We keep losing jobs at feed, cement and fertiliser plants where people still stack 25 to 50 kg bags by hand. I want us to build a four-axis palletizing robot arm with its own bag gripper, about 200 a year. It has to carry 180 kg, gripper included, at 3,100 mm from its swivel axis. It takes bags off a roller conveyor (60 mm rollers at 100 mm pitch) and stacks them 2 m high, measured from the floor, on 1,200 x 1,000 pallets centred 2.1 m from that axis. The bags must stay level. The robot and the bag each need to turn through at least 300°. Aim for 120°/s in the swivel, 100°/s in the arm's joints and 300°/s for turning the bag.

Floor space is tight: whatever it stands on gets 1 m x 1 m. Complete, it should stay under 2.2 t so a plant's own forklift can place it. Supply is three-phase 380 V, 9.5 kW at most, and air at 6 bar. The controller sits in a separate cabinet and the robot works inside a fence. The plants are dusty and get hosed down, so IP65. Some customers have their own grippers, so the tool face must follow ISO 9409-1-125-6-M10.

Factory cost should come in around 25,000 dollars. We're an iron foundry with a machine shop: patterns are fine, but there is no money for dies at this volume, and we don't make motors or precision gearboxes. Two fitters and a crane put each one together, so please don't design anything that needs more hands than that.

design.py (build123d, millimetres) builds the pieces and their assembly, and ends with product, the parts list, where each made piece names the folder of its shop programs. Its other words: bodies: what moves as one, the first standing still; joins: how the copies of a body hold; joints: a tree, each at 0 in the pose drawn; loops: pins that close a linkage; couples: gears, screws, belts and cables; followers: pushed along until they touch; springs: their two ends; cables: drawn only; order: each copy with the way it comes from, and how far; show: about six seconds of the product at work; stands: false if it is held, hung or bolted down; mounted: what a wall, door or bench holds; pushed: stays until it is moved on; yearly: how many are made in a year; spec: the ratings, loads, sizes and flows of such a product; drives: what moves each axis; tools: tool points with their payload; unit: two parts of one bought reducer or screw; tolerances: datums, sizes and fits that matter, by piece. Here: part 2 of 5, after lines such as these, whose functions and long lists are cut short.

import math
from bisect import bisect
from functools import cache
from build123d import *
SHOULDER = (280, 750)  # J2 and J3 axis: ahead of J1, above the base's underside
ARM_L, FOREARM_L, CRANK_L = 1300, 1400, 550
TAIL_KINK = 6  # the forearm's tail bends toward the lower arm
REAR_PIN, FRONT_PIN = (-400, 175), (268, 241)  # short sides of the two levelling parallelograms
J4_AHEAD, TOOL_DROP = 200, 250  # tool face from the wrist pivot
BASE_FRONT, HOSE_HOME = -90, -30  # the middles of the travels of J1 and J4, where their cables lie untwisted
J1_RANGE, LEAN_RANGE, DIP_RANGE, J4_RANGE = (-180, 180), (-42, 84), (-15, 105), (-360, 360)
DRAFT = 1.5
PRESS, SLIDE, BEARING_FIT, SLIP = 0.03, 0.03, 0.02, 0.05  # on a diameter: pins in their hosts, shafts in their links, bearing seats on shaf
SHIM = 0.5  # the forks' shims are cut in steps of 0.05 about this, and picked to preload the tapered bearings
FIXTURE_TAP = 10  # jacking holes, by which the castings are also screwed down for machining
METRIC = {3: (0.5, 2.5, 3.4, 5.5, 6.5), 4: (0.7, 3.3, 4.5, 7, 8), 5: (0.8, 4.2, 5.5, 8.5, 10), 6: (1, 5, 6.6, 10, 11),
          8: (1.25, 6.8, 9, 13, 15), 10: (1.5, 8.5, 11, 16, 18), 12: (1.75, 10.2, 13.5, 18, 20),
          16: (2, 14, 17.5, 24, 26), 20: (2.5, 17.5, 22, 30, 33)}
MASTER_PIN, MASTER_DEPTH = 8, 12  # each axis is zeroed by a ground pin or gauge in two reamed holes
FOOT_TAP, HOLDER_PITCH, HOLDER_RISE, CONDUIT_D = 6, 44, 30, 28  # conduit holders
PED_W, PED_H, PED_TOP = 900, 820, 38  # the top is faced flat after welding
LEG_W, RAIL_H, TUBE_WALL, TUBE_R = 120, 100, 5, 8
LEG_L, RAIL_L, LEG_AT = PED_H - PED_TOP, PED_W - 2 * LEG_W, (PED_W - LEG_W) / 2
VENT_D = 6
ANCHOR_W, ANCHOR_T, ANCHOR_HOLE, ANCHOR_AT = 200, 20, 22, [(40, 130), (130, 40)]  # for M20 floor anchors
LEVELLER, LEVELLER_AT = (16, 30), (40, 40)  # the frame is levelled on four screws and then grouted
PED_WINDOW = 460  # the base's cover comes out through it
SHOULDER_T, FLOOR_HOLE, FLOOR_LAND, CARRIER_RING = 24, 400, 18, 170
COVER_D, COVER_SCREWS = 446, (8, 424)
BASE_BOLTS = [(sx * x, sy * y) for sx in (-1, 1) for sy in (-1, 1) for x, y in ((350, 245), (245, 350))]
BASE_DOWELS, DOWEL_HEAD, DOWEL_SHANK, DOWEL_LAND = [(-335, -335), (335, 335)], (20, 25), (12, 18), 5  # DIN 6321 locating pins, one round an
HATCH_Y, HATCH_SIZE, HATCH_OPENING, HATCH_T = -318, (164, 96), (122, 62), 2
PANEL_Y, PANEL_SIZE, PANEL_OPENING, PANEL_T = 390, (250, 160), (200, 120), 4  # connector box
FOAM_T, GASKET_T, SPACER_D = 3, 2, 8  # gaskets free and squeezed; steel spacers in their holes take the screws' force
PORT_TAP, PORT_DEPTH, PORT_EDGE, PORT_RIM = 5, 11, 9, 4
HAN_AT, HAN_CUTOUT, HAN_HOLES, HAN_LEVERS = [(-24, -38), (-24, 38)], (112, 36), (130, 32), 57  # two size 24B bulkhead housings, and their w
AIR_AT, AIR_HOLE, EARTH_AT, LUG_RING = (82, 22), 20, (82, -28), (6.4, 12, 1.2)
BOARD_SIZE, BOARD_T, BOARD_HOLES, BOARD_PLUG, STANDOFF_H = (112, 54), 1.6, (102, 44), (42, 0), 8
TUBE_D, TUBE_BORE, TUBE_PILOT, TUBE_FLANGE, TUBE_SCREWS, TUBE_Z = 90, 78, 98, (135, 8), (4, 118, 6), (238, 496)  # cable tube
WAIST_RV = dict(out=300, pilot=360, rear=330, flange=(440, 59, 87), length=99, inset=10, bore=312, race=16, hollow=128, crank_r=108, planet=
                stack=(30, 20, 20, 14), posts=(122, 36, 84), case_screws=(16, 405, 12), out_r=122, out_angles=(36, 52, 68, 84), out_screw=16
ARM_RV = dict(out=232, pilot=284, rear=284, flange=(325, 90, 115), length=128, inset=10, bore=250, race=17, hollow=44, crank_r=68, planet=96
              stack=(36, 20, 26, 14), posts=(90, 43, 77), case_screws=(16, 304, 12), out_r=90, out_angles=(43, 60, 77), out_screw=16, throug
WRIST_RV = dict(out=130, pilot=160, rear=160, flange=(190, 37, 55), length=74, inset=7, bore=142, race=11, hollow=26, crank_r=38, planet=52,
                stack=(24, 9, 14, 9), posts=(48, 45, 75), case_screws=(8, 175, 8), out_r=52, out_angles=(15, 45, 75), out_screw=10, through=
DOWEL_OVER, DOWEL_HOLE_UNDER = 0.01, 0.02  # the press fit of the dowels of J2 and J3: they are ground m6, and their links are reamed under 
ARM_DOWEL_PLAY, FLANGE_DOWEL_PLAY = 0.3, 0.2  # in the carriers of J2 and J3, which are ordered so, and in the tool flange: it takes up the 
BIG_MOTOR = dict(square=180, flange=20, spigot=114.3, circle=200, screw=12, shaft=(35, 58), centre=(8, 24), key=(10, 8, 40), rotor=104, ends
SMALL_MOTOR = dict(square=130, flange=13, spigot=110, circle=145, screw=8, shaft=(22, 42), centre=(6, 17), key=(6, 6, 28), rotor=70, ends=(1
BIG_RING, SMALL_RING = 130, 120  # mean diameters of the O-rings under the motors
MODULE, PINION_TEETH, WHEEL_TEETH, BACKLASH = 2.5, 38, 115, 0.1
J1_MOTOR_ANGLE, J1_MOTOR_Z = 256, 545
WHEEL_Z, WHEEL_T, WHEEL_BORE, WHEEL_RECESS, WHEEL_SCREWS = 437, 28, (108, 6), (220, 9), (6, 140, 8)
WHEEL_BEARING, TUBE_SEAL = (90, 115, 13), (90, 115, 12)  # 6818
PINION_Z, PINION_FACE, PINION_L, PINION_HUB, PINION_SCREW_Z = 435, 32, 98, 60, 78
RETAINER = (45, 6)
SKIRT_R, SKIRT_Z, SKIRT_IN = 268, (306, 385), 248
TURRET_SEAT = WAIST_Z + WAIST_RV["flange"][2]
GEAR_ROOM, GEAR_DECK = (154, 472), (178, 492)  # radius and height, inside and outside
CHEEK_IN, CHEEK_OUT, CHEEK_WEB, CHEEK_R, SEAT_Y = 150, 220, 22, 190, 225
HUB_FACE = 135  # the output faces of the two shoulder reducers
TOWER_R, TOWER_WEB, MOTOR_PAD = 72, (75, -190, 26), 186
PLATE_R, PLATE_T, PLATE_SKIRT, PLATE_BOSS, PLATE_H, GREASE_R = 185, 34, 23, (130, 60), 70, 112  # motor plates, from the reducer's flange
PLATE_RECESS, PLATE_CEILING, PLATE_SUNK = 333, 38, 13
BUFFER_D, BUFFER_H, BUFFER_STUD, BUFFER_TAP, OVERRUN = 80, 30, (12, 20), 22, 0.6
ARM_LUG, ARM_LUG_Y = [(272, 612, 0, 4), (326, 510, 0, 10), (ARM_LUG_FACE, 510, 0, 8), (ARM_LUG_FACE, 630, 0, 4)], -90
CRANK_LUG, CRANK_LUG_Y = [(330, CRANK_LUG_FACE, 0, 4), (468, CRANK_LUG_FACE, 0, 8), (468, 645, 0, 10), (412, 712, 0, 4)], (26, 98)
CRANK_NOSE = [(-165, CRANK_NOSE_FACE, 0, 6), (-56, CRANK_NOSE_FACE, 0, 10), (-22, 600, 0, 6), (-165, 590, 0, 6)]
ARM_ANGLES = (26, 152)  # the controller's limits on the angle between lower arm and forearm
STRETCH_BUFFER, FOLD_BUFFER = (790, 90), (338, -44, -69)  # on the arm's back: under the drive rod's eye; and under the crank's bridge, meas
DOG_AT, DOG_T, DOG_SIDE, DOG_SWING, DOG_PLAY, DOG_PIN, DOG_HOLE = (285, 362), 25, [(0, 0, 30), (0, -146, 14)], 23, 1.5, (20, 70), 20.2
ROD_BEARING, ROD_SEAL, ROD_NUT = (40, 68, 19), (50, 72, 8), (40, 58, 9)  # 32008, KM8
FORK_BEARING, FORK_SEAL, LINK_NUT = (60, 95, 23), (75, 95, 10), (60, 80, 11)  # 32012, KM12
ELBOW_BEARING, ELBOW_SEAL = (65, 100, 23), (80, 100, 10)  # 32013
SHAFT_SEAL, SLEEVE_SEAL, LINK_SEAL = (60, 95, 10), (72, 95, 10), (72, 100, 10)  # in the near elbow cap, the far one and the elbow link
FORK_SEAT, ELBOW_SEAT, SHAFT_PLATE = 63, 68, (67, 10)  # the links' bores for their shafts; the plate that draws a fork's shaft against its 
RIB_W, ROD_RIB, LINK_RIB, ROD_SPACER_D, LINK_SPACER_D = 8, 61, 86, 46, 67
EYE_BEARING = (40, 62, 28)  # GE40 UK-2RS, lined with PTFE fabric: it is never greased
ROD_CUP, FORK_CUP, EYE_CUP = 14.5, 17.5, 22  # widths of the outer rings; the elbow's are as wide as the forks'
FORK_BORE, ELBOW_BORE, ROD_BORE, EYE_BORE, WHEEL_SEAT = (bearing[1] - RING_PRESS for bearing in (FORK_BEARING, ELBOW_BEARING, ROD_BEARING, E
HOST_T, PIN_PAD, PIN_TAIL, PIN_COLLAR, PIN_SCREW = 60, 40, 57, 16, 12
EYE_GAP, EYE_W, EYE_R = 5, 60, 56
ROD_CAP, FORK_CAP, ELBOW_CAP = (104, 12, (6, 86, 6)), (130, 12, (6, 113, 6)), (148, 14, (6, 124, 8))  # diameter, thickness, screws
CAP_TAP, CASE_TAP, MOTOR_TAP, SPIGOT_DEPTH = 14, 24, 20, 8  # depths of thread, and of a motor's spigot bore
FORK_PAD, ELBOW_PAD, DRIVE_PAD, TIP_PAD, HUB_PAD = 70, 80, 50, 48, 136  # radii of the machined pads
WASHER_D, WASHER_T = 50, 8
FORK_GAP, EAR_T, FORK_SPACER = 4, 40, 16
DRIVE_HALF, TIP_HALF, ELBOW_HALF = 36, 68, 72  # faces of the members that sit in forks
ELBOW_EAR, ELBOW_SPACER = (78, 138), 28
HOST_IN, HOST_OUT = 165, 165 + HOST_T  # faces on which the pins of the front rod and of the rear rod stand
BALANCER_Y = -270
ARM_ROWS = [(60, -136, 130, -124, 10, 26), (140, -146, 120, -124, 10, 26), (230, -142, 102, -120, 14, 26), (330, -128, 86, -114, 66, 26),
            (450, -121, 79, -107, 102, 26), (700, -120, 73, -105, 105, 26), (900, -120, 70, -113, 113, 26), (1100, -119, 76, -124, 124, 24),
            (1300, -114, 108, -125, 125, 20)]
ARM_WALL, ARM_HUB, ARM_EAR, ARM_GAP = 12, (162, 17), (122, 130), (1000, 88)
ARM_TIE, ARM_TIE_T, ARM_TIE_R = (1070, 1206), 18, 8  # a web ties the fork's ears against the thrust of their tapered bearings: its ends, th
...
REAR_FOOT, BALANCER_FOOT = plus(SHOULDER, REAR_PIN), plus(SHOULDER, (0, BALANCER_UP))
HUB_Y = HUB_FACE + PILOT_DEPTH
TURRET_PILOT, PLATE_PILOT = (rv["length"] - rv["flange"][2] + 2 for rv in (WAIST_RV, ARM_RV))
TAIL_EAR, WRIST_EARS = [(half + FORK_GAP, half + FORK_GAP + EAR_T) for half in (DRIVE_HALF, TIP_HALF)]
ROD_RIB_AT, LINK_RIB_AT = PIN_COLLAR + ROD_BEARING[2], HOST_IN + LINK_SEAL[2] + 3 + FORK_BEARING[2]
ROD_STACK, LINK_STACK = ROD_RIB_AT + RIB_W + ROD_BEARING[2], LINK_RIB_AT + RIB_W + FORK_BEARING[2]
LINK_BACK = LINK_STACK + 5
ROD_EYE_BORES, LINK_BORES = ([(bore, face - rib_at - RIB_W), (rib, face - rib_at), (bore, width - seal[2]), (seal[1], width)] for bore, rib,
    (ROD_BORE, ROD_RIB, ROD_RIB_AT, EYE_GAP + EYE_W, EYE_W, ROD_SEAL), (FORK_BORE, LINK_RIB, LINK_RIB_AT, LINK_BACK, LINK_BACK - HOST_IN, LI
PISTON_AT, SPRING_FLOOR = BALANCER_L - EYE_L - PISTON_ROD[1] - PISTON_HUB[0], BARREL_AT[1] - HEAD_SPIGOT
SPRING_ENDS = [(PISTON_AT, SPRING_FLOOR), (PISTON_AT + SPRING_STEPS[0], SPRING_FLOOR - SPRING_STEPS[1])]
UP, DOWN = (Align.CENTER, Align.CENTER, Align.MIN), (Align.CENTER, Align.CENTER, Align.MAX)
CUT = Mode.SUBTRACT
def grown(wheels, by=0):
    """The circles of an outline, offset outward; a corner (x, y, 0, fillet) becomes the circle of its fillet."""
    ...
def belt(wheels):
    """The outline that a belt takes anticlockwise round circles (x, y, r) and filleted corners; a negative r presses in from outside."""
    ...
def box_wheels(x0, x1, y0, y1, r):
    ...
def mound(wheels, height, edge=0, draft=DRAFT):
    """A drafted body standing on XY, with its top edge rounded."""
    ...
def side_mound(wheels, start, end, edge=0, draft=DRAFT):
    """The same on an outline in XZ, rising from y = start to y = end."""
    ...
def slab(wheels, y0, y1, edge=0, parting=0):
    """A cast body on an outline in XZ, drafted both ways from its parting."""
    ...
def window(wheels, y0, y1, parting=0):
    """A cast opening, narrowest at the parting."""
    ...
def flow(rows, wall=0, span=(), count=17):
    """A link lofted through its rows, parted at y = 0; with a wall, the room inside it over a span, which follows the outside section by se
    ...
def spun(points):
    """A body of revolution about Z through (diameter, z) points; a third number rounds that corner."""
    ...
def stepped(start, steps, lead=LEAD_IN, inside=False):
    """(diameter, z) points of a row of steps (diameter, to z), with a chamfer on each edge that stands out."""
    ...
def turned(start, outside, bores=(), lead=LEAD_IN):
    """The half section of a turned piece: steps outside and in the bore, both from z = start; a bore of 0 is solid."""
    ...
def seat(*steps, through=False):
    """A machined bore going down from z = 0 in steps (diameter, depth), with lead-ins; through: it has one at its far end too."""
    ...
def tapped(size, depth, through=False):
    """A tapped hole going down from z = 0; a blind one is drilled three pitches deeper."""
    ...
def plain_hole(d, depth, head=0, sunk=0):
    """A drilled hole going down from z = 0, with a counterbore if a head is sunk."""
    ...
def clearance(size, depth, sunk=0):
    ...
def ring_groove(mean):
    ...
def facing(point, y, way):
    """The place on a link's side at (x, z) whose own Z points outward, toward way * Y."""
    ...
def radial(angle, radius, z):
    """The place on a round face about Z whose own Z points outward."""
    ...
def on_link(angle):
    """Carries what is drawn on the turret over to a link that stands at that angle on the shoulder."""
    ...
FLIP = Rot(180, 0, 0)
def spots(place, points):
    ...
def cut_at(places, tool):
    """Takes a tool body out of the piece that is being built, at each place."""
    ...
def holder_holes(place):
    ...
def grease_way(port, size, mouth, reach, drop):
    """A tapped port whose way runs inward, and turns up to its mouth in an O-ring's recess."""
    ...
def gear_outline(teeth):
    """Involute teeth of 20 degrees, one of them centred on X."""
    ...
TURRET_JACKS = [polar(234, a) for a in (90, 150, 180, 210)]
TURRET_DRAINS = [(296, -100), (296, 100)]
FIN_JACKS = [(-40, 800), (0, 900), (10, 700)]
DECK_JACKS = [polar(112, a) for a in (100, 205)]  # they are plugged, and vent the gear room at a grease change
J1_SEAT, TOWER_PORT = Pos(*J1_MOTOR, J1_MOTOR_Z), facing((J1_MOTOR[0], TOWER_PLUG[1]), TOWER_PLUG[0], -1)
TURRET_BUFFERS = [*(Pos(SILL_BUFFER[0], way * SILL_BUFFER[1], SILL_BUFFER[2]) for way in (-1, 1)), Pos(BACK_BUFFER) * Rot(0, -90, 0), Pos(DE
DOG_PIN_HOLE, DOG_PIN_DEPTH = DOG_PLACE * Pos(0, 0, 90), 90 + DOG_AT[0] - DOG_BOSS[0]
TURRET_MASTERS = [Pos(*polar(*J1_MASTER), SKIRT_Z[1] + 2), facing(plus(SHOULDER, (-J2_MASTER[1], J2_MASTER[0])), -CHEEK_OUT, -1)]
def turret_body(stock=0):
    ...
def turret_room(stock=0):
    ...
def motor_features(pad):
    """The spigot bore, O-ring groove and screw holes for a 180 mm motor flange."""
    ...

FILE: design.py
def make_turret():
    count, circle, size = ARM_RV["case_screws"]
    with BuildPart() as part:
        add(turret_body())
        add(turret_room(), mode=CUT)
        under = Pos(0, 0, TURRET_SEAT) * FLIP
        cut_at([under], seat((WAIST_RV["rear"], TURRET_PILOT)))
        cut_at(spots(under, circle_of(WAIST_RV["case_screws"])), tapped(WAIST_RV["case_screws"][2], CASE_TAP))
        cut_at([Pos(0, 0, TUBE_Z[1])], seat((TUBE_PILOT, TUBE_Z[1] - GEAR_ROOM[1] + 1)))
        cut_at(spots(Pos(0, 0, TUBE_Z[1]), circle_of(TUBE_SCREWS, 45)), tapped(TUBE_SCREWS[2], CAP_TAP))
        motor_features(J1_SEAT)
        for way in (-1, 1):
            face = facing(SHOULDER, way * SEAT_Y, way)
            cut_at([face], seat((ARM_RV["pilot"], SEAT_Y - CHEEK_IN + 20)))
            cut_at(spots(face, circle_of((count, circle))), tapped(size, CASE_TAP))
        cut_at([facing(REAR_FOOT, HOST_OUT, 1), facing(BALANCER_FOOT, -SEAT_Y, -1)], seat((ROD_BEARING[0], HOST_T)))
        cut_at(spots(Pos(0, 0, SKIRT_Z[1] + 2), TURRET_JACKS), tapped(FIXTURE_TAP, 40, True))
        cut_at(spots(Pos(0, 0, SKIRT_Z[1]), TURRET_DRAINS), plain_hole(METRIC[FIXTURE_TAP][1], SKIRT_Z[1] - SKIRT_Z[0]))
        cut_at([facing(p, CHEEK_OUT, 1) for p in FIN_JACKS], tapped(FIXTURE_TAP, 32, True))
        cut_at(TURRET_BUFFERS, tapped(BUFFER_STUD[0], BUFFER_TAP))
        cut_at([*spots(Pos(0, 0, GEAR_DECK[1]), DECK_JACKS), TOWER_PORT], tapped(FIXTURE_TAP, 26, True))
        cut_at([DOG_PIN_HOLE], plain_hole(DOG_PIN[0], DOG_PIN_DEPTH))
        cut_at(TURRET_MASTERS, plain_hole(MASTER_PIN, HOST_T))
    return part.part


def make_stop_dog():
    with BuildPart() as part:
        extrude(belt(DOG_SIDE), amount=DOG_T / 2, both=True)
        cut_at([Pos(0, 0, DOG_T / 2)], plain_hole(DOG_HOLE, DOG_T))
    return part.part


PLATE_GREASE = [(0, GREASE_R), (0, -GREASE_R), (GREASE_R, 0), (-GREASE_R, 0)]


@cache
def motor_plate_body(stock=0):
    pilot, skirt_in, pad = ARM_RV["rear"], PLATE_RECESS - 2 * stock, MOTOR_PAD / 2
    with BuildPart() as part:
        add(spun([(skirt_in, -PLATE_SKIRT), (2 * PLATE_R, -PLATE_SKIRT), (2 * PLATE_R - 3, PLATE_T, 9), (2 * PLATE_BOSS[0] + 2, PLATE_T, 5), (2 * PLATE_BOSS[0], PLATE_BOSS[1], 8),
                  (0, PLATE_BOSS[1]), (0, -stock), (skirt_in, -stock)]))
        add(Pos(0, 0, PLATE_BOSS[1] - 10) * mound(box_wheels(-pad, pad, -pad, pad, 18), PLATE_H - PLATE_BOSS[1] + 10 + stock))
        add(spun([(0, -10), (pilot - 7, -10), (pilot - 9, 12), (244, 12), (242, PLATE_CEILING, 3), (BIG_MOTOR["spigot"] - 6, PLATE_CEILING), (BIG_MOTOR["spigot"] - 8, PLATE_H + 10), (0, PLATE_H + 10)]), mode=CUT)
    return part.part


def make_motor_plate():
    size = ARM_RV["case_screws"][2]
    with BuildPart() as part:
        add(motor_plate_body())
        cut_at([FLIP], seat((ARM_RV["rear"], PLATE_PILOT)))
        motor_features(Pos(0, 0, PLATE_H))
        cut_at(spots(Pos(0, 0, PLATE_T), circle_of(ARM_RV["case_screws"])), clearance(size, PLATE_T + 2, PLATE_SUNK))
        cut_at(spots(Pos(0, 0, PLATE_BOSS[1]), PLATE_GREASE), tapped(FIXTURE_TAP, 26, True))
    return part.part


HUB_DOWEL_HOLE = ARM_RV["dowel"][0] - DOWEL_HOLE_UNDER


def hub_features(way):
    """The pilot, the bolt ring and the dowel holes by which a link sits on a shoulder reducer."""
    cut_at([facing((0, 0), way * HUB_Y, way)], seat((ARM_RV["out"], PILOT_DEPTH)))
    cut_at(spots(facing((0, 0), way * HUB_FACE, way), output_holes(ARM_RV)), tapped(ARM_RV["out_screw"], HUB_FACE - HUB_FLOOR + 1, True))
    cut_at(spots(facing((0, 0), way * HUB_FACE, way), output_dowels(ARM_RV)), seat((HUB_DOWEL_HOLE, HUB_FACE - HUB_FLOOR + 1)))


def fork_features(point, outer, bore, cap):
    """One bore through both ears of a fork, and the screw holes of the two bearing caps."""
    cut_at([facing(point, outer, 1)], seat((bore, 2 * outer), through=True))
    for way in (-1, 1):
        cut_at(spots(facing(point, way * outer, way), circle_of(cap[2])), tapped(cap[2][2], cap_tap(cap)))


def jack_holes(points, half):
    cut_at([facing(p, half, 1) for p in points], plain_hole(METRIC[FIXTURE_TAP][1], 2 * half))


ARM_JACKS = [(420, -20), (620, -25), (930, -25)]
ARM_EYE = Pos(ARM_PAD[0], 0, -ARM_PAD[1]) * FLIP
ARM_AT_STOP, CRANK_AT_STOP = on_link(90 - LEAN_RANGE[0] + OVERRUN), on_link(180 + TAIL_KINK - DIP_RANGE[1] - OVERRUN)
FOLDED_CRANK = Rot(0, OVERRUN - ARM_ANGLES[0] - TAIL_KINK, 0)
ARM_BUFFERS = [Pos(STRETCH_BUFFER[0], 0, STRETCH_BUFFER[1]), FOLDED_CRANK * Pos(FOLD_BUFFER[0], 0, FOLD_BUFFER[2]) * Rot(DRAFT, 0, 0) * Pos(0, FOLD_BUFFER[1])]
ARM_MASTERS = [facing(p, -ARM_EAR[1], -1) for p in (J2_MASTER, (ARM_L + J3_MASTER, 0))]


@cache
def lower_arm_body(stock=0):
    with BuildPart() as part:
        add(flow(ARM_ROWS))
        add(slab([(0, 0, ARM_HUB[0])], 5 - HUB_Y, ARM_HUB[1], 7))
        add(side_mound([(0, 0, HUB_PAD)], 12 - HUB_Y, -HUB_Y - stock))
        add(slab([(ARM_L, 0, ARM_EAR[0])], -ARM_EAR[1], ARM_EAR[1], 14))
        for way in (-1, 1):
            add(side_mound([(ARM_L, 0, ELBOW_PAD)], way * (ARM_EAR[1] - 6), way * (ELBOW_EAR[1] + stock)))
        add(ARM_EYE * Pos(0, 0, -24) * mound([(0, 0, 41)], 24, 3, 25))
        add(FLIP * Pos(0, 0, WINDOW_RIM[1] - 12) * mound(grown(box_wheels(*ARM_WINDOW[:2], -ARM_WINDOW[2], ARM_WINDOW[2], 22), WINDOW_RIM[0]), 12, 3, 25))
        add(ARM_AT_STOP * side_mound(ARM_LUG, 0, ARM_LUG_Y, 3))
        add(ARM_BUFFERS[0] * Pos(0, 0, -24) * mound([(0, 0, BUFFER_D / 2 + 14)], 24, 3, 25))
        (x, y, z), half = FOLD_BUFFER, BUFFER_D / 2 + 7
        add(FOLDED_CRANK * side_mound(box_wheels(x - half, x + half, z - 84, z, 5), 0, y - half + 2, 2))
    return part.part

@cache
def lower_arm_room():
    """The hollow of the arm, the pocket of its hub, the gap of its fork and its windows."""
    with BuildPart() as gap:
        add(slab(box_wheels(ARM_GAP[0], ARM_L + 190, -200, 200, 70), -ARM_GAP[1], ARM_GAP[1], 55))
        add(window([(x + way * ARM_TIE_T / 2, 0, ARM_TIE_T / 2) for x, way in zip(ARM_TIE, (1, -1))], -ARM_EAR[1], ARM_EAR[1]), mode=CUT)
        fillet([edge for face in gap.faces().filter_by(Plane.XZ) for wire in face.inner_wires() for edge in wire.edges()], ARM_TIE_R)
        for way in (-1, 1):
            add(side_mound([(ARM_L, 0, ELBOW_PAD + 2)], way * (ARM_GAP[1] + 2), way * ELBOW_EAR[0], 5, 10), mode=CUT)
    with BuildPart() as part:
        add(flow(ARM_ROOM_ROWS, ARM_WALL, (90, ARM_GAP[0] + 50)))
        add([ARM_EYE * FLIP * mound([(0, 0, 26)], 44, 6, 10), ARM_BUFFERS[0] * FLIP * mound([(0, 0, 30)], 38, 4, 10)], mode=CUT)
        add(side_mound([(0, 0, ARM_HUB[0] + HUB_RIM)], ARM_HUB[1], ARM_HUB[1] - HUB_RIM, 6, 45), mode=CUT)
        add(gap.part)
        add(side_mound([(0, 0, HUB_POCKET)], ARM_HUB[1] + 40, -HUB_FLOOR, 10))
        add(side_mound([(0, 0, HUB_HOLE / 2)], 10 - HUB_FLOOR, -HUB_Y - 40))
        add(slab([(*ARM_HOLE[:2], ARM_HOLE[2] / 2 + 3)], -150, 150))
        add(slab(box_wheels(*ARM_WINDOW[:2], -190, -70, 26), -ARM_WINDOW[2], ARM_WINDOW[2], 22))
    return part.part


def make_lower_arm():
    with BuildPart() as part:
        add(lower_arm_body())
        add(lower_arm_room(), mode=CUT)
        hub_features(-1)
        fork_features((ARM_L, 0), ELBOW_EAR[1], ELBOW_BORE, ELBOW_CAP)
        cut_at([ARM_EYE], tapped(*ARM_EYE_TAP))
        cut_at(ARM_BUFFERS, tapped(BUFFER_STUD[0], BUFFER_TAP))
        cut_at(ARM_MASTERS, plain_hole(MASTER_PIN, ARM_MASTER_DEPTH))
        jack_holes(ARM_JACKS, 130)
    return part.part


@cache
def crank_body(stock=0):
    with BuildPart() as part:
        add(slab([(0, 0, CRANK_HUB)], CRANK_Y[0], HUB_Y - 6, 10, CRANK_PARTING))
        add(side_mound([(0, 0, HUB_PAD)], HUB_Y - 12, HUB_Y + stock))
        add(slab(CRANK_SIDE, CRANK_Y[0] + 3, CRANK_Y[1] - 3, 10, CRANK_PARTING))
        add(slab(CRANK_BRIDGE, 4 - TAIL_EAR[1], CRANK_Y[1] - 5, 10, CRANK_PARTING))
        add(slab([(CRANK_L, 0, CRANK_EAR + 2)], -TAIL_EAR[1] - stock, TAIL_EAR[1] + stock, parting=CRANK_PARTING))
        add(CRANK_AT_STOP * slab(CRANK_LUG, *CRANK_LUG_Y, 3, CRANK_PARTING))
        add(on_link(180 + TAIL_KINK - DIP_RANGE[0] + OVERRUN) * slab(CRANK_NOSE, TAIL_EAR[0] + 2, CRANK_Y[1] - 7, 3, CRANK_PARTING))
        add(side_mound([(0, 0, HUB_POCKET - 4)], CRANK_Y[0] - 1, HUB_FLOOR, 10, 3), mode=CUT)
        add(side_mound([(0, 0, HUB_HOLE / 2 + 2)], HUB_FLOOR - 1, HUB_Y + 10), mode=CUT)
    return part.part


def crank_room():
    with BuildPart() as part:
        extrude(Plane.XZ * belt(box_wheels(CRANK_GAP, CRANK_L + 130, -130, 130, 30)), amount=TAIL_EAR[0], both=True)
    return part.part


def make_crank():
    with BuildPart() as part:
        add(crank_body())
        add(crank_room(), mode=CUT)
        hub_features(1)
        fork_features((CRANK_L, 0), TAIL_EAR[1], FORK_BORE, FORK_CAP)
        jack_holes(CRANK_JACKS, 90)
    return part.part


@cache
def drive_rod_body(stock=0):
    with BuildPart() as part:
        add(slab(DRIVE_SIDE, -DRIVE_T, DRIVE_T, 8))
        for x in (0, ARM_L):
            add(slab([(x, 0, DRIVE_EYE)], 4 - DRIVE_HALF, DRIVE_HALF - 4, 9))
            add(slab([(x, 0, DRIVE_PAD)], -DRIVE_HALF - stock, DRIVE_HALF + stock))
        for way in (-1, 1):
            add(side_mound(DRIVE_POCKET, way * (DRIVE_T + 4), way * DRIVE_WEB, 8, 8), mode=CUT)
    return part.part


def make_drive_rod():
    with BuildPart() as part:
        add(drive_rod_body())
        cut_at([facing((x, 0), DRIVE_HALF, 1) for x in (0, ARM_L)], seat((FORK_SEAT, 2 * DRIVE_HALF), through=True))
        jack_holes(DRIVE_JACKS, DRIVE_T)
    return part.part


FOREARM_HOLDERS = [Pos(x, 0, z) * Rot(0, -slope, 0) * facing((0, 0), y, 1 if y > 0 else -1) for x, z, y, slope in FOREARM_PADS]
FOREARM_MASTER = facing((0, J3_MASTER), -ELBOW_HALF, -1)


@cache
def forearm_body(stock=0):
    with BuildPart() as part:
        add(flow(FOREARM_ROWS, count=FOREARM_SECTIONS))
        add(slab([(*TAIL, TAIL_R)], 3 - TAIL_EAR[1], TAIL_EAR[1] - 3, 9))
        add(slab([(*TAIL, FORK_PAD)], -TAIL_EAR[1] - stock, TAIL_EAR[1] + stock))
        add(slab([(0, 0, ELBOW_R)], -ELBOW_HALF - stock, ELBOW_HALF + stock))
        add(slab([(FOREARM_L, 0, TIP_R)], 5 - TIP_HALF, TIP_HALF - 5, 8))
        add(slab([(FOREARM_L, 0, TIP_PAD)], -TIP_HALF - stock, TIP_HALF + stock))
        add([place * Pos(0, 0, -14) * mound([(-HOLDER_PITCH / 2, 0, 20), (HOLDER_PITCH / 2, 0, 20)], 14 + stock, 0, 10) for place in FOREARM_HOLDERS])
    return part.part


@cache
def forearm_room():
    with BuildPart() as part:
        add(flow(FOREARM_ROWS, FOREARM_WALL, FOREARM_ROOM, FOREARM_SECTIONS))
        add(slab([(0, 0, ELBOW_R - 14)], -ELBOW_HALF, ELBOW_HALF), mode=CUT)
        add(slab([(*FOREARM_HOLE[:2], FOREARM_HOLE[2] / 2 + 1)], -100, 100))
        add(slab(grown(FOREARM_SLOT, 1), -100, 100))
    return part.part


def tail_room():
    return slab(TAIL_GAP, -TAIL_EAR[0], TAIL_EAR[0], 8)


def make_forearm():
    with BuildPart() as part:
        add(forearm_body())
        add([forearm_room(), tail_room()], mode=CUT)
        fork_features(TAIL, TAIL_EAR[1], FORK_BORE, FORK_CAP)
        cut_at([facing((0, 0), ELBOW_HALF, 1)], seat((ELBOW_SEAT, 2 * ELBOW_HALF), through=True))
        cut_at([facing((FOREARM_L, 0), TIP_HALF, 1)], seat((FORK_SEAT, 2 * TIP_HALF), through=True))
        cut_at([hole for place in FOREARM_HOLDERS for hole in holder_holes(place)], tapped(FOOT_TAP, 26, True))
        cut_at([FOREARM_MASTER], plain_hole(MASTER_PIN, 26))
        jack_holes(FOREARM_JACKS, 70)
    return part.part


REAR_HOLDERS = [Pos(x, 0, REAR_PAD_Z) for x in REAR_PADS]


@cache
def level_rod_body(length, stock=0):
    """A levelling rod: the rear one is as long as the lower arm and bowed, the front one straight."""
    with BuildPart() as part:
        add(slab(REAR_SIDE if length == ARM_L else FRONT_SIDE, -ROD_T, ROD_T, 12))
        for x in (0, length):
            add(slab([(x, 0, EYE_R)], -EYE_W / 2 - stock, EYE_W / 2 + stock))
        for x in REAR_PADS if length == ARM_L else ():
            add(slab(box_wheels(x - HOLDER_PITCH + 6, x + HOLDER_PITCH - 6, REAR_PAD_Z - 36, REAR_PAD_Z, 5), 4 - ROD_T, ROD_T - 4))
    return part.part


def level_rod(length, jacks, way):
    """Its caps lie on the side that faces way * Y."""
    with BuildPart() as part:
        add(level_rod_body(length))
        for x in (0, length):
            face = facing((x, 0), way * EYE_W / 2, way)
            cut_at([face], seat(*ROD_EYE_BORES, through=True))
            cut_at(spots(face, circle_of(ROD_CAP[2])), tapped(ROD_CAP[2][2], CAP_TAP))
        jack_holes(jacks, ROD_T)
    return part.part


def make_front_rod():
    return level_rod(FOREARM_L, FRONT_JACKS, -1)


def make_rear_rod():
    with BuildPart() as part:
        add(level_rod(ARM_L, REAR_JACKS, 1))
        for place in REAR_HOLDERS:
            cut_at(holder_holes(place), tapped(FOOT_TAP, CAP_TAP))
    return part.part


LINK_HOLDER = facing(LINK_PAD, LINK_Y[0], -1)


@cache
def elbow_link_body(stock=0):
    with BuildPart() as part:
        add(slab(LINK_SIDE, *LINK_Y, 10, LINK_PARTING))
        add(window(LINK_WINDOW, LINK_Y[0] - 2, LINK_Y[1] + 2, LINK_PARTING), mode=CUT)
        add(slab([(0, 0, LINK_HUB)], HOST_IN + 4, LINK_BACK - 4, 9, LINK_PARTING))
        add(slab([(0, 0, FORK_PAD)], HOST_IN - stock, LINK_BACK + stock, parting=LINK_PARTING))
        for pin, radius in zip((REAR_PIN, FRONT_PIN), LINK_BOSSES):
            add(slab([(*pin, radius)], HOST_IN + 3, HOST_OUT - 3, 6, LINK_PARTING))
            add(slab([(*pin, PIN_PAD)], HOST_IN - stock, HOST_OUT + stock, parting=LINK_PARTING))
    return part.part


def make_elbow_link():
    with BuildPart() as part:
        add(elbow_link_body())
        back = facing((0, 0), LINK_BACK, 1)
        cut_at([back], seat(*LINK_BORES, through=True))
        cut_at(holder_holes(LINK_HOLDER), tapped(FOOT_TAP, CAP_TAP))
        cut_at(spots(back, circle_of(FORK_CAP[2])), tapped(FORK_CAP[2][2], CAP_TAP))
        cut_at([facing(pin, HOST_OUT, 1) for pin in (REAR_PIN, FRONT_PIN)], seat((ROD_BEARING[0], HOST_T), through=True))
        cut_at([facing(p, LINK_Y[1], 1) for p in LINK_JACKS], plain_hole(METRIC[FIXTURE_TAP][1], LINK_Y[1] - LINK_Y[0]))
    return part.part


WRIST_JACKS, FRAME_JACK, RING_JACKS = [(95, -48), (235, -86)], (215, 190), [(74, 55), (74, -55), (292, 96)]
RING_JACK_DEPTH, RING_TAP = 106, 20
WRIST_UNDER = Pos(J4_AHEAD, 0, WRIST_Z[0]) * FLIP
WRIST_BORE_DEPTH = ADAPTER_Z[1] - WRIST_Z[0] + 2
WRIST_HOLDER = facing((150, -84), -WRIST_RING - 2, -1)


@cache
def wrist_body(stock=0):
    middle = sum(WRIST_WALL) / 2
    with BuildPart() as frame:
        add(slab(WRIST_FRAME, -FRAME_T / 2, FRAME_T / 2, 7))
        add(window(WRIST_WINDOW, -FRAME_T, FRAME_T), mode=CUT)
    with BuildPart() as part:
        add(Pos(0, middle) * Rot(0, FRAME_FALL, 0) * Rot(-FRAME_LEAN, 0, 0) * frame.part)
        add(side_mound([(0, 0, WRIST_EAR + 16)], WRIST_EARS[1] + 50, WRIST_WALL[1] - 1, 0, 5), mode=CUT)
        for way, side in ((-1, WRIST_NEAR), (1, WRIST_FAR)):
            add(slab(side, *sorted(way * y for y in WRIST_WALL), 7, way * middle))
            add(slab([(0, 0, WRIST_EAR + 2)], *sorted((way * WRIST_EARS[0], way * (WRIST_EARS[1] + stock))), parting=way * middle))
        add(slab(WRIST_GUSSET, WRIST_WALL[0] + 1, WRIST_WALL[1] + 1, 3, middle + 1))
        add(slab([(*FRONT_PIN, LINK_BOSSES[0])], HOST_IN + 3, HOST_OUT - 3, 6, LINK_PARTING))
        add(slab([(*FRONT_PIN, PIN_PAD)], HOST_IN - stock, HOST_OUT + stock, parting=LINK_PARTING))
        add(Pos(J4_AHEAD, 0) * spun([(0, WRIST_Z[0] - stock), (2 * WRIST_RING, WRIST_Z[0] - stock), (2 * WRIST_RING, WRIST_Z[1], 8), (0, WRIST_Z[1])]))
        add(slab([(78, -78, 14), (100, -112, 16), (125, -108, 11)], -WRIST_WALL[0] - 8, WRIST_WALL[0] + 8))
        add(WRIST_HOLDER * Pos(0, 0, -18) * mound([(-HOLDER_PITCH / 2, 0, 18), (HOLDER_PITCH / 2, 0, 18)], 18 + stock, 0, 10))
        add(Pos(J4_AHEAD, 0, WRIST_Z[0] - 10) * mound([(0, 0, WRIST_BORE / 2 - 4)], 70, 0, 0), mode=CUT)
    return part.part


def make_wrist():
    with BuildPart() as part:
        add(wrist_body())
        cut_at([WRIST_UNDER], seat((WRIST_BORE, WRIST_BORE_DEPTH)))
        cut_at(spots(WRIST_UNDER, circle_of(WRIST_SCREWS, 22.5)), tapped(WRIST_SCREWS[2], RING_TAP))
        cut_at([Pos(x, y, WRIST_Z[0]) * FLIP for x, y in RING_JACKS], plain_hole(METRIC[FIXTURE_TAP][1], RING_JACK_DEPTH))
        cut_at([facing(FRAME_JACK, HOST_OUT, 1)], plain_hole(METRIC[FIXTURE_TAP][1], HOST_T + 10))
        fork_features((0, 0), WRIST_EARS[1], FORK_BORE, FORK_CAP)
        cut_at([facing(FRONT_PIN, HOST_OUT, 1)], seat((ROD_BEARING[0], HOST_T), through=True))
        cut_at(holder_holes(WRIST_HOLDER), tapped(FOOT_TAP, CAP_TAP))
        jack_holes(WRIST_JACKS, WRIST_WALL[1] + 6)
    return part.part


# ---------------------------------------------------------------- pedestal and the base's covers
def box_tube(w, h, length, wall, r):
    with BuildPart() as part:
        with BuildSketch():
            RectangleRounded(w, h, r)
            RectangleRounded(w - 2 * wall, h - 2 * wall, r - wall, mode=CUT)
        extrude(amount=length / 2, both=True)
    return part.part


TUBE_VENT = Pos(LEG_W / 2, 0) * Rot(0, 90, 0)


def pedestal_tube(h, length):
    with BuildPart() as part:
        add(box_tube(LEG_W, h, length, TUBE_WALL, TUBE_R))
        cut_at([TUBE_VENT], plain_hole(VENT_D, 2 * TUBE_WALL))
    return part.part


def make_pedestal_leg():
    return pedestal_tube(LEG_W, LEG_L)


def make_pedestal_rail():
    return pedestal_tube(RAIL_H, RAIL_L)


def pedestal_top_flat():
    with BuildSketch() as flat:
        RectangleRounded(PED_W, PED_W, TUBE_R)
        Circle(PED_WINDOW / 2, mode=CUT)
    return flat.sketch


def make_pedestal_top():
    with BuildPart() as part:
        extrude(pedestal_top_flat(), amount=PED_TOP)
        cut_at(spots(Pos(0, 0, PED_TOP), BASE_BOLTS), tapped(20, PED_TOP, True))
        cut_at(spots(Pos(0, 0, PED_TOP), BASE_DOWELS), plain_hole(DOWEL_SHANK[0], PED_TOP))
    return part.part


def anchor_plate_flat():
    with BuildSketch() as flat:
        Polygon((0, 0), (ANCHOR_W, 0), (ANCHOR_W, 40), (40, ANCHOR_W), (0, ANCHOR_W), align=None)
        with Locations(ANCHOR_AT):
            Circle(ANCHOR_HOLE / 2, mode=CUT)
    return flat.sketch


def make_anchor_plate():
    with BuildPart() as part:
        extrude(anchor_plate_flat(), amount=ANCHOR_T)
        cut_at([Pos(*LEVELLER_AT, ANCHOR_T)], tapped(LEVELLER[0], ANCHOR_T, True))
    return part.part


def port_flat(size, opening=None):
    """The outline and screw holes that a port's cover and its gasket share."""
    with BuildSketch() as flat:
        RectangleRounded(*size, 6)
        with Locations(port_holes(size)):
            Circle((SPACER_D + 0.5 if opening else METRIC[PORT_TAP][2]) / 2, mode=CUT)
        if opening:
            RectangleRounded(*opening, 10, mode=CUT)
    return flat.sketch


def make_hatch_gasket():
    with BuildPart() as part:
        extrude(port_flat(HATCH_SIZE, HATCH_OPENING), amount=FOAM_T)
    return part.part


def make_panel_gasket():
    with BuildPart() as part:
        extrude(port_flat(PANEL_SIZE, PANEL_OPENING), amount=FOAM_T)
    return part.part


def floor_flat(opening=0):
    """The same for the cover under the base."""
    with BuildSketch() as flat:
        Circle(COVER_D / 2)
        with Locations(circle_of(COVER_SCREWS)):
            Circle((SPACER_D + 0.5 if opening else METRIC[PORT_TAP][2]) / 2, mode=CUT)
        if opening:
            Circle(opening / 2, mode=CUT)
    return flat.sketch


def make_base_gasket():
    with BuildPart() as part:
        extrude(floor_flat(FLOOR_HOLE), amount=FOAM_T)
    return part.part


def make_base_cover():
    with BuildPart() as part:
        extrude(floor_flat(), amount=HATCH_T)
    return part.part


STANDOFF_D = 4.2


def make_battery_hatch():
    with BuildPart() as part:
        extrude(port_flat(HATCH_SIZE), amount=HATCH_T)
        cut_at(spots(Pos(0, 0, HATCH_T), corners(*BOARD_HOLES)), plain_hole(STANDOFF_D, HATCH_T))
    return part.part


HAN_SCREWS = [plus(at, p) for at in HAN_AT for p in corners(*HAN_HOLES)]


def connector_plate_flat():
    with BuildSketch() as flat:
        add(port_flat(PANEL_SIZE))
        with Locations(HAN_AT):
            RectangleRounded(*HAN_CUTOUT, 2, mode=CUT)
    return flat.sketch


def make_connector_plate():
    top = Pos(0, 0, PANEL_T)
    with BuildPart() as part:
        extrude(connector_plate_flat(), amount=PANEL_T)
        cut_at(spots(top, HAN_SCREWS), tapped(4, PANEL_T, True))
        cut_at(spots(top, [EARTH_AT]), tapped(6, PANEL_T, True))
        cut_at(spots(top, [AIR_AT]), tapped(AIR_HOLE, PANEL_T, True))
    return part.part


CELL_HOLDERS, HOLDER_PEGS, PEG_HOLE = [(-43, 9.5), (-43, -9.5)], [(2.75, 6), (49.23, -6)], 2.64  # Keystone 2460 holders for AA cells


def make_battery_board():
    with BuildPart() as part:
        with BuildSketch():
            Rectangle(*BOARD_SIZE)
            with Locations(corners(*BOARD_HOLES)):
                Circle(3.2 / 2, mode=CUT)
            with Locations([(x + dx, y + dy) for x, y in CELL_HOLDERS for dx, dy in HOLDER_PEGS]):
                Circle(PEG_HOLE / 2, mode=CUT)
        extrude(amount=BOARD_T)
    return part.part


# ---------------------------------------------------------------- turned pieces: the half section of each, then its holes
def lathed(section):
    with BuildPart() as part:
        revolve(section, axis=Axis.Z)
    return part.part


TUBE_TOP, BEARING_TOP = TUBE_Z[1] + TUBE_FLANGE[1], WHEEL_Z + WHEEL_BORE[1] + WHEEL_BEARING[2]
CABLE_TUBE = turned(TUBE_Z[0], [(TUBE_D, BEARING_TOP), (TUBE_PILOT - SLIP, TUBE_Z[1]), (TUBE_FLANGE[0], TUBE_TOP)], [(TUBE_BORE, TUBE_TOP)])


def make_cable_tube():
    with BuildPart() as part:
        revolve(CABLE_TUBE, axis=Axis.Z)
        cut_at(spots(Pos(0, 0, TUBE_TOP), circle_of(TUBE_SCREWS, 45)), clearance(TUBE_SCREWS[2], TUBE_FLANGE[1]))
    return part.part


WHEEL_FLOOR = WHEEL_T - WHEEL_RECESS[1]
WAIST_WHEEL = turned(0, [(MODULE * (WHEEL_TEETH + 2), WHEEL_T)], [WHEEL_BORE, (WHEEL_SEAT, WHEEL_FLOOR), (WHEEL_RECESS[0], WHEEL_T)], 0.5)


def cut_teeth(teeth, face):
    """Cuts the gaps between the teeth of the gear that is being built."""
    gaps = Face(Wire.make_circle(MODULE * (teeth + 4) / 2), [gear_outline(teeth).outer_wire()])
    extrude(Pos(0, 0, -1) * gaps, amount=face + 1, dir=(0, 0, 1), mode=CUT)


def make_waist_wheel():
    with BuildPart() as part:
        revolve(WAIST_WHEEL, axis=Axis.Z)
        cut_teeth(WHEEL_TEETH, WHEEL_T + 1)
        cut_at(spots(Pos(0, 0, WHEEL_FLOOR), circle_of(WHEEL_SCREWS)), clearance(WHEEL_SCREWS[2], WHEEL_FLOOR))
    return part.part


WAIST_PINION = turned(0, [(MODULE * (PINION_TEETH + 2), PINION_FACE), (PINION_HUB, PINION_L)], [(BIG_MOTOR["shaft"][0], PINION_L)], 0.5)
PINION_SCREW = Pos(PINION_HUB / 2, 0, PINION_SCREW_Z) * Rot(0, 90, 0)


def key_top(motor):
    """How far a DIN 6885 key stands from the shaft's axis."""
    return motor["shaft"][0] / 2 + round(0.8 * motor["key"][1]) / 2


def keyway_top(motor):
    return key_top(motor) + 0.3


def cut_keyway(motor, z0, z1):
    with Locations((0, 0, z0)):
        Box(keyway_top(motor), motor["key"][0], z1 - z0, align=(Align.MIN, Align.CENTER, Align.MIN), mode=CUT)


def make_waist_pinion():
    with BuildPart() as part:
        revolve(WAIST_PINION, axis=Axis.Z)
        cut_teeth(PINION_TEETH, PINION_FACE + 1)
        cut_keyway(BIG_MOTOR, 0, PINION_L)
        cut_at([PINION_SCREW], tapped(8, 12, True))
    return part.part

RETAINER_L = J1_MOTOR_Z - BIG_MOTOR["shaft"][1] - PINION_Z
PINION_RETAINER = turned(-RETAINER[1], [(RETAINER[0], 0), (BIG_MOTOR["shaft"][0] - 0.2, RETAINER_L)], lead=0.5)


def make_pinion_retainer():
    """It is screwed against the end of the motor's shaft, and keeps the pinion from dropping."""
    with BuildPart() as part:
        revolve(PINION_RETAINER, axis=Axis.Z)
        cut_at([Pos(0, 0, RETAINER_L)], clearance(BIG_MOTOR["centre"][0], RETAINER_L + RETAINER[1]))
    return part.part


ROD_PIN = turned(-PIN_TAIL, [(ROD_BEARING[0] + PRESS, 0), (ROD_SEAL[0], PIN_COLLAR), (ROD_BEARING[0], ROD_STACK - 3.5), (ROD_NUT[0] - 2.5, ROD_STACK + 0.5), (ROD_NUT[0], ROD_STACK + ROD_NUT[2] + 0.5)])
PIN_TAP = 24


def make_rod_pin():
    with BuildPart() as part:
        revolve(ROD_PIN, axis=Axis.Z)
        cut_at([Pos(0, 0, -PIN_TAIL) * FLIP], tapped(PIN_SCREW, PIN_TAP))
    return part.part


EYE_FROM = -BALANCER_Y - EYE_BEARING[2] / 2
EYE_TO, EYE_COLLAR = EYE_FROM + EYE_BEARING[2], 48
BALANCER_PIN = turned(-PIN_TAIL, [(ROD_BEARING[0] + PRESS, 0), (EYE_COLLAR, EYE_FROM - SEAT_Y), (EYE_BEARING[0], EYE_TO - SEAT_Y - 1)])


def make_balancer_pin():
    with BuildPart() as part:
        revolve(BALANCER_PIN, axis=Axis.Z)
        cut_at([Pos(0, 0, -PIN_TAIL) * FLIP, Pos(0, 0, EYE_TO - SEAT_Y - 1)], tapped(PIN_SCREW, PIN_TAP))
    return part.part


END_WASHER = turned(0, [(WASHER_D, WASHER_T)], [(METRIC[PIN_SCREW][2], WASHER_T)], 0.5)


def make_end_washer():
    return lathed(END_WASHER)


def shaft_seats(bearing, collar, in_link, half, spacer):
    """A pivot shaft's steps from the first bearing's seat to the second's. Its collar stops it on the link, in which it is a sliding fit."""
    return [(bearing[0] + BEARING_FIT, -half - spacer), (collar, -half), (in_link - SLIDE, half - 1), (bearing[0] + BEARING_FIT, half + spacer + bearing[2] - 1)]


DRIVE_SHAFT, WRIST_SHAFT = (turned(1 - half - FORK_SPACER - FORK_BEARING[2], shaft_seats(FORK_BEARING, FORK_SEAL[0], FORK_SEAT, half, FORK_SPACER)) for half in (DRIVE_HALF, TIP_HALF))


def fork_shaft(section):
    with BuildPart() as part:
        revolve(section, axis=Axis.Z)
        cut_at([Pos(0, 0, section.bounding_box().max.Z)], tapped(PIN_SCREW, PIN_TAP))
    return part.part


def make_drive_rod_shaft():
    return fork_shaft(DRIVE_SHAFT)


def make_wrist_shaft():
    return fork_shaft(WRIST_SHAFT)


SUNK_HEAD = 2.24 * PIN_SCREW  # ISO 10642


def shaft_plate_section():
    (d, t), hole = SHAFT_PLATE, METRIC[PIN_SCREW][2]
    points = [*stepped(0, [(d, t)], 0.5), (SUNK_HEAD, t), (hole, t - (SUNK_HEAD - hole) / 2), (hole, 0.5), (hole + 1, 0)]
    return Face(Wire.make_polygon([(x / 2, 0, z) for x, z in points]))


def make_shaft_plate():
    return lathed(shaft_plate_section())


# The nut on the elbow shaft's far end draws the link's bearings, both sleeves, the far elbow bearing and the forearm against the collar.
ELBOW_STACK = ELBOW_HALF + ELBOW_SPACER + ELBOW_BEARING[2]
ELBOW_SHAFT = turned(1 - EYE_TO, [(EYE_BEARING[0], -EYE_FROM), (EYE_COLLAR, 10 - EYE_FROM), (SHAFT_SEAL[0], -ELBOW_STACK - 1),
                                  *shaft_seats(ELBOW_BEARING, ELBOW_SEAL[0], ELBOW_SEAT, ELBOW_HALF, ELBOW_SPACER), (FORK_BEARING[0], LINK_STACK - 4),
                                  (LINK_NUT[0] - 3, LINK_STACK + 0.5), (LINK_NUT[0], LINK_STACK + LINK_NUT[2] + 0.5)])


def make_elbow_shaft():
    with BuildPart() as part:
        revolve(ELBOW_SHAFT, axis=Axis.Z)
        cut_at([Pos(0, 0, 1 - EYE_TO) * FLIP], tapped(PIN_SCREW, PIN_TAP))
    return part.part


def sleeve_section(bearing, outside, length):
    return turned(0, [(outside, length)], [(bearing[0] + 0.1, length)], 0.5)


FORK_SLEEVE, ELBOW_SLEEVE = sleeve_section(FORK_BEARING, FORK_SEAL[0], FORK_SPACER), sleeve_section(ELBOW_BEARING, ELBOW_SEAL[0], ELBOW_SPACER)
LINK_SLEEVE = sleeve_section(FORK_BEARING, LINK_SEAL[0], LINK_RIB_AT - FORK_BEARING[2] - ELBOW_STACK)
ROD_SPACER, LINK_SPACER = sleeve_section(ROD_BEARING, ROD_SPACER_D, RIB_W), sleeve_section(FORK_BEARING, LINK_SPACER_D, RIB_W)


def make_fork_sleeve():
    return lathed(FORK_SLEEVE)


def make_elbow_sleeve():
    return lathed(ELBOW_SLEEVE)


def make_link_sleeve():
    return lathed(LINK_SLEEVE)


def make_rod_spacer():
    return lathed(ROD_SPACER)


def make_link_spacer():
    return lathed(LINK_SPACER)


FORK_SHIM, ELBOW_SHIM = (84, FORK_BEARING[1] - 0.4), (88, ELBOW_BEARING[1] - 0.4)  # bore and outside; they lie under the caps


def shim_flat(size):
    with BuildSketch() as flat:
        Circle(size[1] / 2)
        Circle(size[0] / 2, mode=CUT)
    return flat.sketch


def shim(size):
    with BuildPart() as part:
        extrude(shim_flat(size), amount=SHIM)
    return part.part


def make_fork_shim():
    return shim(FORK_SHIM)


def make_elbow_shim():
    return shim(ELBOW_SHIM)


# Bearing caps stand on z = 0. In the forks their spigots hold the outer rings; on the rods and the elbow link they only close the bore.
ELBOW_SEAL_Z = ELBOW_CAP[1] - SHAFT_SEAL[2]
ROD_CAP_SECTION = turned(-3, [(ROD_BORE - SLIP, 0), ROD_CAP[:2]], [(ROD_NUT[1] + 3, 8), (0, ROD_CAP[1])])
FORK_CAP_SECTION = turned(FORK_SPACER + FORK_BEARING[2] + SHIM - FORK_GAP - EAR_T, [(FORK_BORE - SLIP, 0), FORK_CAP[:2]], [(LINK_NUT[1] + 6, 8), (0, FORK_CAP[1])])
ELBOW_CAP_SECTION = turned(ELBOW_STACK + SHIM - ELBOW_EAR[1], [(ELBOW_BORE - SLIP, 0), ELBOW_CAP[:2]], [(ELBOW_SHIM[0], ELBOW_SEAL_Z), (SHAFT_SEAL[1], ELBOW_CAP[1])])


def cap_sunk(cap):
    return cap[2][2] + 0.5


def bearing_cap(section, cap):
    with BuildPart() as part:
        revolve(section, axis=Axis.Z)
        cut_at(spots(Pos(0, 0, cap[1]), circle_of(cap[2])), clearance(cap[2][2], cap[1], cap_sunk(cap)))
    return part.part


def make_rod_cap():
    return bearing_cap(ROD_CAP_SECTION, ROD_CAP)


def make_fork_cap():
    return bearing_cap(FORK_CAP_SECTION, FORK_CAP)


def make_elbow_cap():
    return bearing_cap(ELBOW_CAP_SECTION, ELBOW_CAP)


WRIST_RV_Z = FLANGE_T - TOOL_DROP
WRIST_ADAPTER = turned(ADAPTER_Z[0], [(ADAPTER_D, WRIST_Z[0]), (WRIST_BORE - ADAPTER_PLAY, ADAPTER_Z[1])],
                       [(WRIST_RV["rear"], WRIST_RV_Z + WRIST_RV["length"] + 2), (ADAPTER_ROOM, ADAPTER_Z[1] - 11), (SMALL_MOTOR["spigot"], ADAPTER_Z[1])])
ADAPTER_TAPS, ADAPTER_SUNK = (18, 16, 12), 9  # for motor, reducer and grease ports
ADAPTER_PORTS = [radial(a, ADAPTER_D / 2, ADAPTER_GREASE) for a in (0, 180)]
ADAPTER_MASTER = radial(J4_MASTER + HOSE_HOME, ADAPTER_D / 2, ADAPTER_Z[0] + 20)


def make_wrist_adapter():
    under, top = Pos(0, 0, ADAPTER_Z[0]) * FLIP, Pos(0, 0, ADAPTER_Z[1])
    with BuildPart() as part:
        revolve(WRIST_ADAPTER, axis=Axis.Z)
        cut_at([top], ring_groove(SMALL_RING))
        cut_at(spots(top, motor_bolts(SMALL_MOTOR)), tapped(SMALL_MOTOR["screw"], ADAPTER_TAPS[0]))
        cut_at(spots(under, circle_of(WRIST_RV["case_screws"])), tapped(WRIST_RV["case_screws"][2], ADAPTER_TAPS[1]))
        cut_at(spots(under, circle_of(WRIST_SCREWS, 22.5)), clearance(WRIST_SCREWS[2], WRIST_Z[0] - ADAPTER_Z[0], ADAPTER_SUNK))
        cut_at(ADAPTER_PORTS, tapped(6, ADAPTER_TAPS[2]))
        cut_at(ADAPTER_PORTS, plain_hole(METRIC[6][1], (ADAPTER_D - ADAPTER_ROOM) / 2 + 2))
        cut_at([ADAPTER_MASTER], plain_hole(MASTER_PIN, MASTER_DEPTH))
    return part.part


TOOL_FLANGE = turned(0, [(FLANGE_D, FLANGE_T), (FLANGE_SPIGOT[0] - SLIP, FLANGE_T + FLANGE_SPIGOT[1])], [FLANGE_PILOT, (FLANGE_BORE, FLANGE_T + FLANGE_SPIGOT[1])])
TOOL_HOLES, TOOL_DOWEL, FLANGE_SUNK = circle_of(FLANGE_SCREWS, 30), (FLANGE_SCREWS[1] / 2, 0), 11
OUTLET_PORT, OUTLET_MOUTH = radial(WRIST_OUTLET[0], FLANGE_D / 2, WRIST_OUTLET[1]), Pos(*polar(WRIST_OUTLET[2], WRIST_OUTLET[0]), FLANGE_T)
FLANGE_MASTER, FLANGE_DOWEL_HOLE = radial(J4_MASTER, FLANGE_D / 2, FLANGE_T / 2), WRIST_RV["dowel"][0] + FLANGE_DOWEL_PLAY


def make_tool_flange():
    top = Pos(0, 0, FLANGE_T)
    with BuildPart() as part:
        revolve(TOOL_FLANGE, axis=Axis.Z)
        cut_at(spots(FLIP, output_holes(WRIST_RV)), clearance(WRIST_RV["out_screw"], FLANGE_T, FLANGE_SUNK))
        cut_at(spots(top, TOOL_HOLES), tapped(FLANGE_SCREWS[2], FLANGE_T, True))
        cut_at(spots(top, [TOOL_DOWEL]), plain_hole(FLANGE_DOWEL, FLANGE_T))
        cut_at(spots(FLIP, output_dowels(WRIST_RV)), plain_hole(FLANGE_DOWEL_HOLE, FLANGE_T))
        grease_way(OUTLET_PORT, 6, OUTLET_MOUTH, FLANGE_D / 2 - WRIST_OUTLET[2], FLANGE_T - WRIST_OUTLET[1])
        cut_at([FLANGE_MASTER], plain_hole(MASTER_PIN, MASTER_DEPTH))
    return part.part


# ---------------------------------------------------------------- balancer; Z runs from its upper pin to its lower one
BARREL_BORE, HEAD_AT = BARREL_D - 2 * BARREL_WALL, BARREL_AT[0] - HEAD_T
INNER_SEAT = SPRING_ENDS[1][1]
BALANCER_HEAD = turned(HEAD_AT, [(BARREL_D, BARREL_AT[0]), (BARREL_BORE - BARREL_PLAY, BARREL_AT[0] + HEAD_SPIGOT)], lead=2)
BALANCER_CAP = turned(INNER_SEAT - SPRING_PILOT[1], [(SPRING_PILOT[0], INNER_SEAT), (SPRING_SLEEVE[0] - 2 * SPRING_SLEEVE[1] - 1, SPRING_FLOOR), (BARREL_BORE - BARREL_PLAY, BARREL_AT[1]),
                                                     (BARREL_D, BARREL_AT[1] + END_T)], [(BUSH[0], BARREL_AT[1] + END_T)])
BALANCER_BUSH = turned(-BUSH[1], [(BUSH[0] + 2 * PRESS, 0), BUSH_HEAD], [(PISTON_ROD[0] + 0.1, 3), (BUSH_GREASE[0], BUSH_HEAD[1] - WIPER[2]), (WIPER[1], BUSH_HEAD[1])])
PISTON_GUIDE = turned(0, [(BARREL_BORE - BARREL_PLAY, GUIDE_RING[1])], [(GUIDE_RING[0], GUIDE_RING[1])])
PISTON_SUNK = PISTON_ROD[2] + 1 - PISTON_T
BALANCER_PISTON = turned(-PISTON_T, [(GUIDE_RING[0] + 3 * PRESS, GUIDE_RING[1] - PISTON_T), (BARREL_BORE - 4, 0), (SPRING_SLEEVE[0], SPRING_STEPS[0]), (SPRING_PILOT[0], sum(PISTON_HUB))],
                         [(METRIC[PISTON_ROD[2]][4], PISTON_SUNK), (METRIC[PISTON_ROD[2]][2], PISTON_HUB[0]), (PISTON_ROD[0] + SLIP, sum(PISTON_HUB))], 0.5)
BARREL_PORT, BUSH_PORT = radial(0, BARREL_D / 2, BARREL_GREASE), radial(0, BUSH_HEAD[0] / 2, BUSH_GREASE[1])
LUG_SIDE = [(0, 0, LUG_W / 2), (LUG_W / 2, HEAD_AT, 0, 2), (-LUG_W / 2, HEAD_AT, 0, 2)]
EYE_SIDE = [(0, 0, EYE_HEAD), (-EYE_SHANK / 2, -EYE_L, 0, 4), (EYE_SHANK / 2, -EYE_L, 0, 4)]
ROD_TAP, BARREL_TAP = 36, 18


def balancer_eye(side):
    with BuildPart() as part:
        extrude(Plane.XZ * belt(side), amount=LUG_T / 2, both=True)
        cut_at([facing((0, 0), -LUG_T / 2, -1)], seat((EYE_BORE, (LUG_T + EYE_CUP) / 2), (LUG_LIP, LUG_T + 1)))
    return part.part


def make_balancer_lug():
    return balancer_eye(LUG_SIDE)


def make_balancer_eye():
    with BuildPart() as part:
        add(balancer_eye(EYE_SIDE))
        cut_at([Pos(0, 0, -EYE_L) * FLIP], tapped(PISTON_ROD[2], ROD_TAP))
    return part.part


def make_balancer_head():
    return lathed(BALANCER_HEAD)


def make_balancer_barrel():
    with BuildPart() as part:
        with BuildSketch(Plane.XY.offset(BARREL_AT[0])):
            Circle(BARREL_D / 2)
            Circle(BARREL_BORE / 2, mode=CUT)
        extrude(amount=BARREL_AT[1] - BARREL_AT[0])
        cut_at(spots(Pos(0, 0, BARREL_AT[1]), circle_of(END_SCREWS)), tapped(END_SCREWS[2], BARREL_TAP))
        cut_at([BARREL_PORT], tapped(6, BARREL_WALL + 1, True))
    return part.part


def make_balancer_cap():
    top = Pos(0, 0, BARREL_AT[1] + END_T)
    with BuildPart() as part:
        revolve(BALANCER_CAP, axis=Axis.Z)
        cut_at(spots(top, circle_of(END_SCREWS)), clearance(END_SCREWS[2], END_T))
    return part.part


def make_balancer_bush():
    with BuildPart() as part:
        revolve(BALANCER_BUSH, axis=Axis.Z)
        cut_at([BUSH_PORT], tapped(6, PORT_DEPTH, True))
    return part.part


def make_guide_ring():
    return lathed(PISTON_GUIDE)


def make_balancer_piston():
    with BuildPart() as part:
        revolve(BALANCER_PISTON, axis=Axis.Z)
        cut_at(spots(Pos(0, 0, sum(PISTON_HUB)), circle_of(PISTON_HOLES)), plain_hole(PISTON_HOLES[2], PISTON_T + sum(PISTON_HUB)))
    return part.part


def make_balancer_rod():
    d, length, thread = PISTON_ROD
    with BuildPart() as part:
        Cylinder(d / 2, length, align=UP)
        cut_at([FLIP, Pos(0, 0, length)], tapped(thread, ROD_TAP))
    return part.part


def ring(bore, outside, width):
    with BuildPart() as part:
        Cylinder(outside / 2, width, align=UP)
        Cylinder(bore / 2, width, align=UP, mode=CUT)
    return part.part


def coil(k):
    outside, wire, _ = SPRINGS[k]
    return ring(outside - 2 * wire, outside, SPRING_ENDS[k][1] - SPRING_ENDS[k][0])


def make_outer_spring():
    return coil(0)


def make_inner_spring():
    return coil(1)


def make_spring_sleeve():
    outside, wall, length = SPRING_SLEEVE
    return ring(outside - 2 * wall, outside, length)


# ---------------------------------------------------------------- gripper
HUB_UNDER, HUB_SUNK, WASHER_BORE = -HUB_H - HUB_PILOT, 28, 21
GRIPPER_HUB = turned(HUB_UNDER, [(HUB_D - SLIP, 0), (FLANGE_PILOT[0] - SLIP, FLANGE_PILOT[1] - 2)], [(HUB_RECESS[0], HUB_UNDER + HUB_RECESS[1]), (HUB_BORE, FLANGE_PILOT[1] - 2)])
HUB_HOLES, KEY_HOLE = circle_of(HUB_SCREWS, 22.5), 14  # a key reaches the deck's screws through the press plate
DECK_HOLDER = Pos(DECK_HOLDER_X, 0, DECK_T)
COMB_SHAFT_SECTION = turned(-COMB_SHAFT_L / 2, [(COMB_SHAFT - SLIDE, CLAW_T / 2 - CLAW_X), (COMB_MIDDLE, CLAW_X - CLAW_T / 2), (COMB_SHAFT - SLIDE, COMB_SHAFT_L / 2)], lead=0.5)
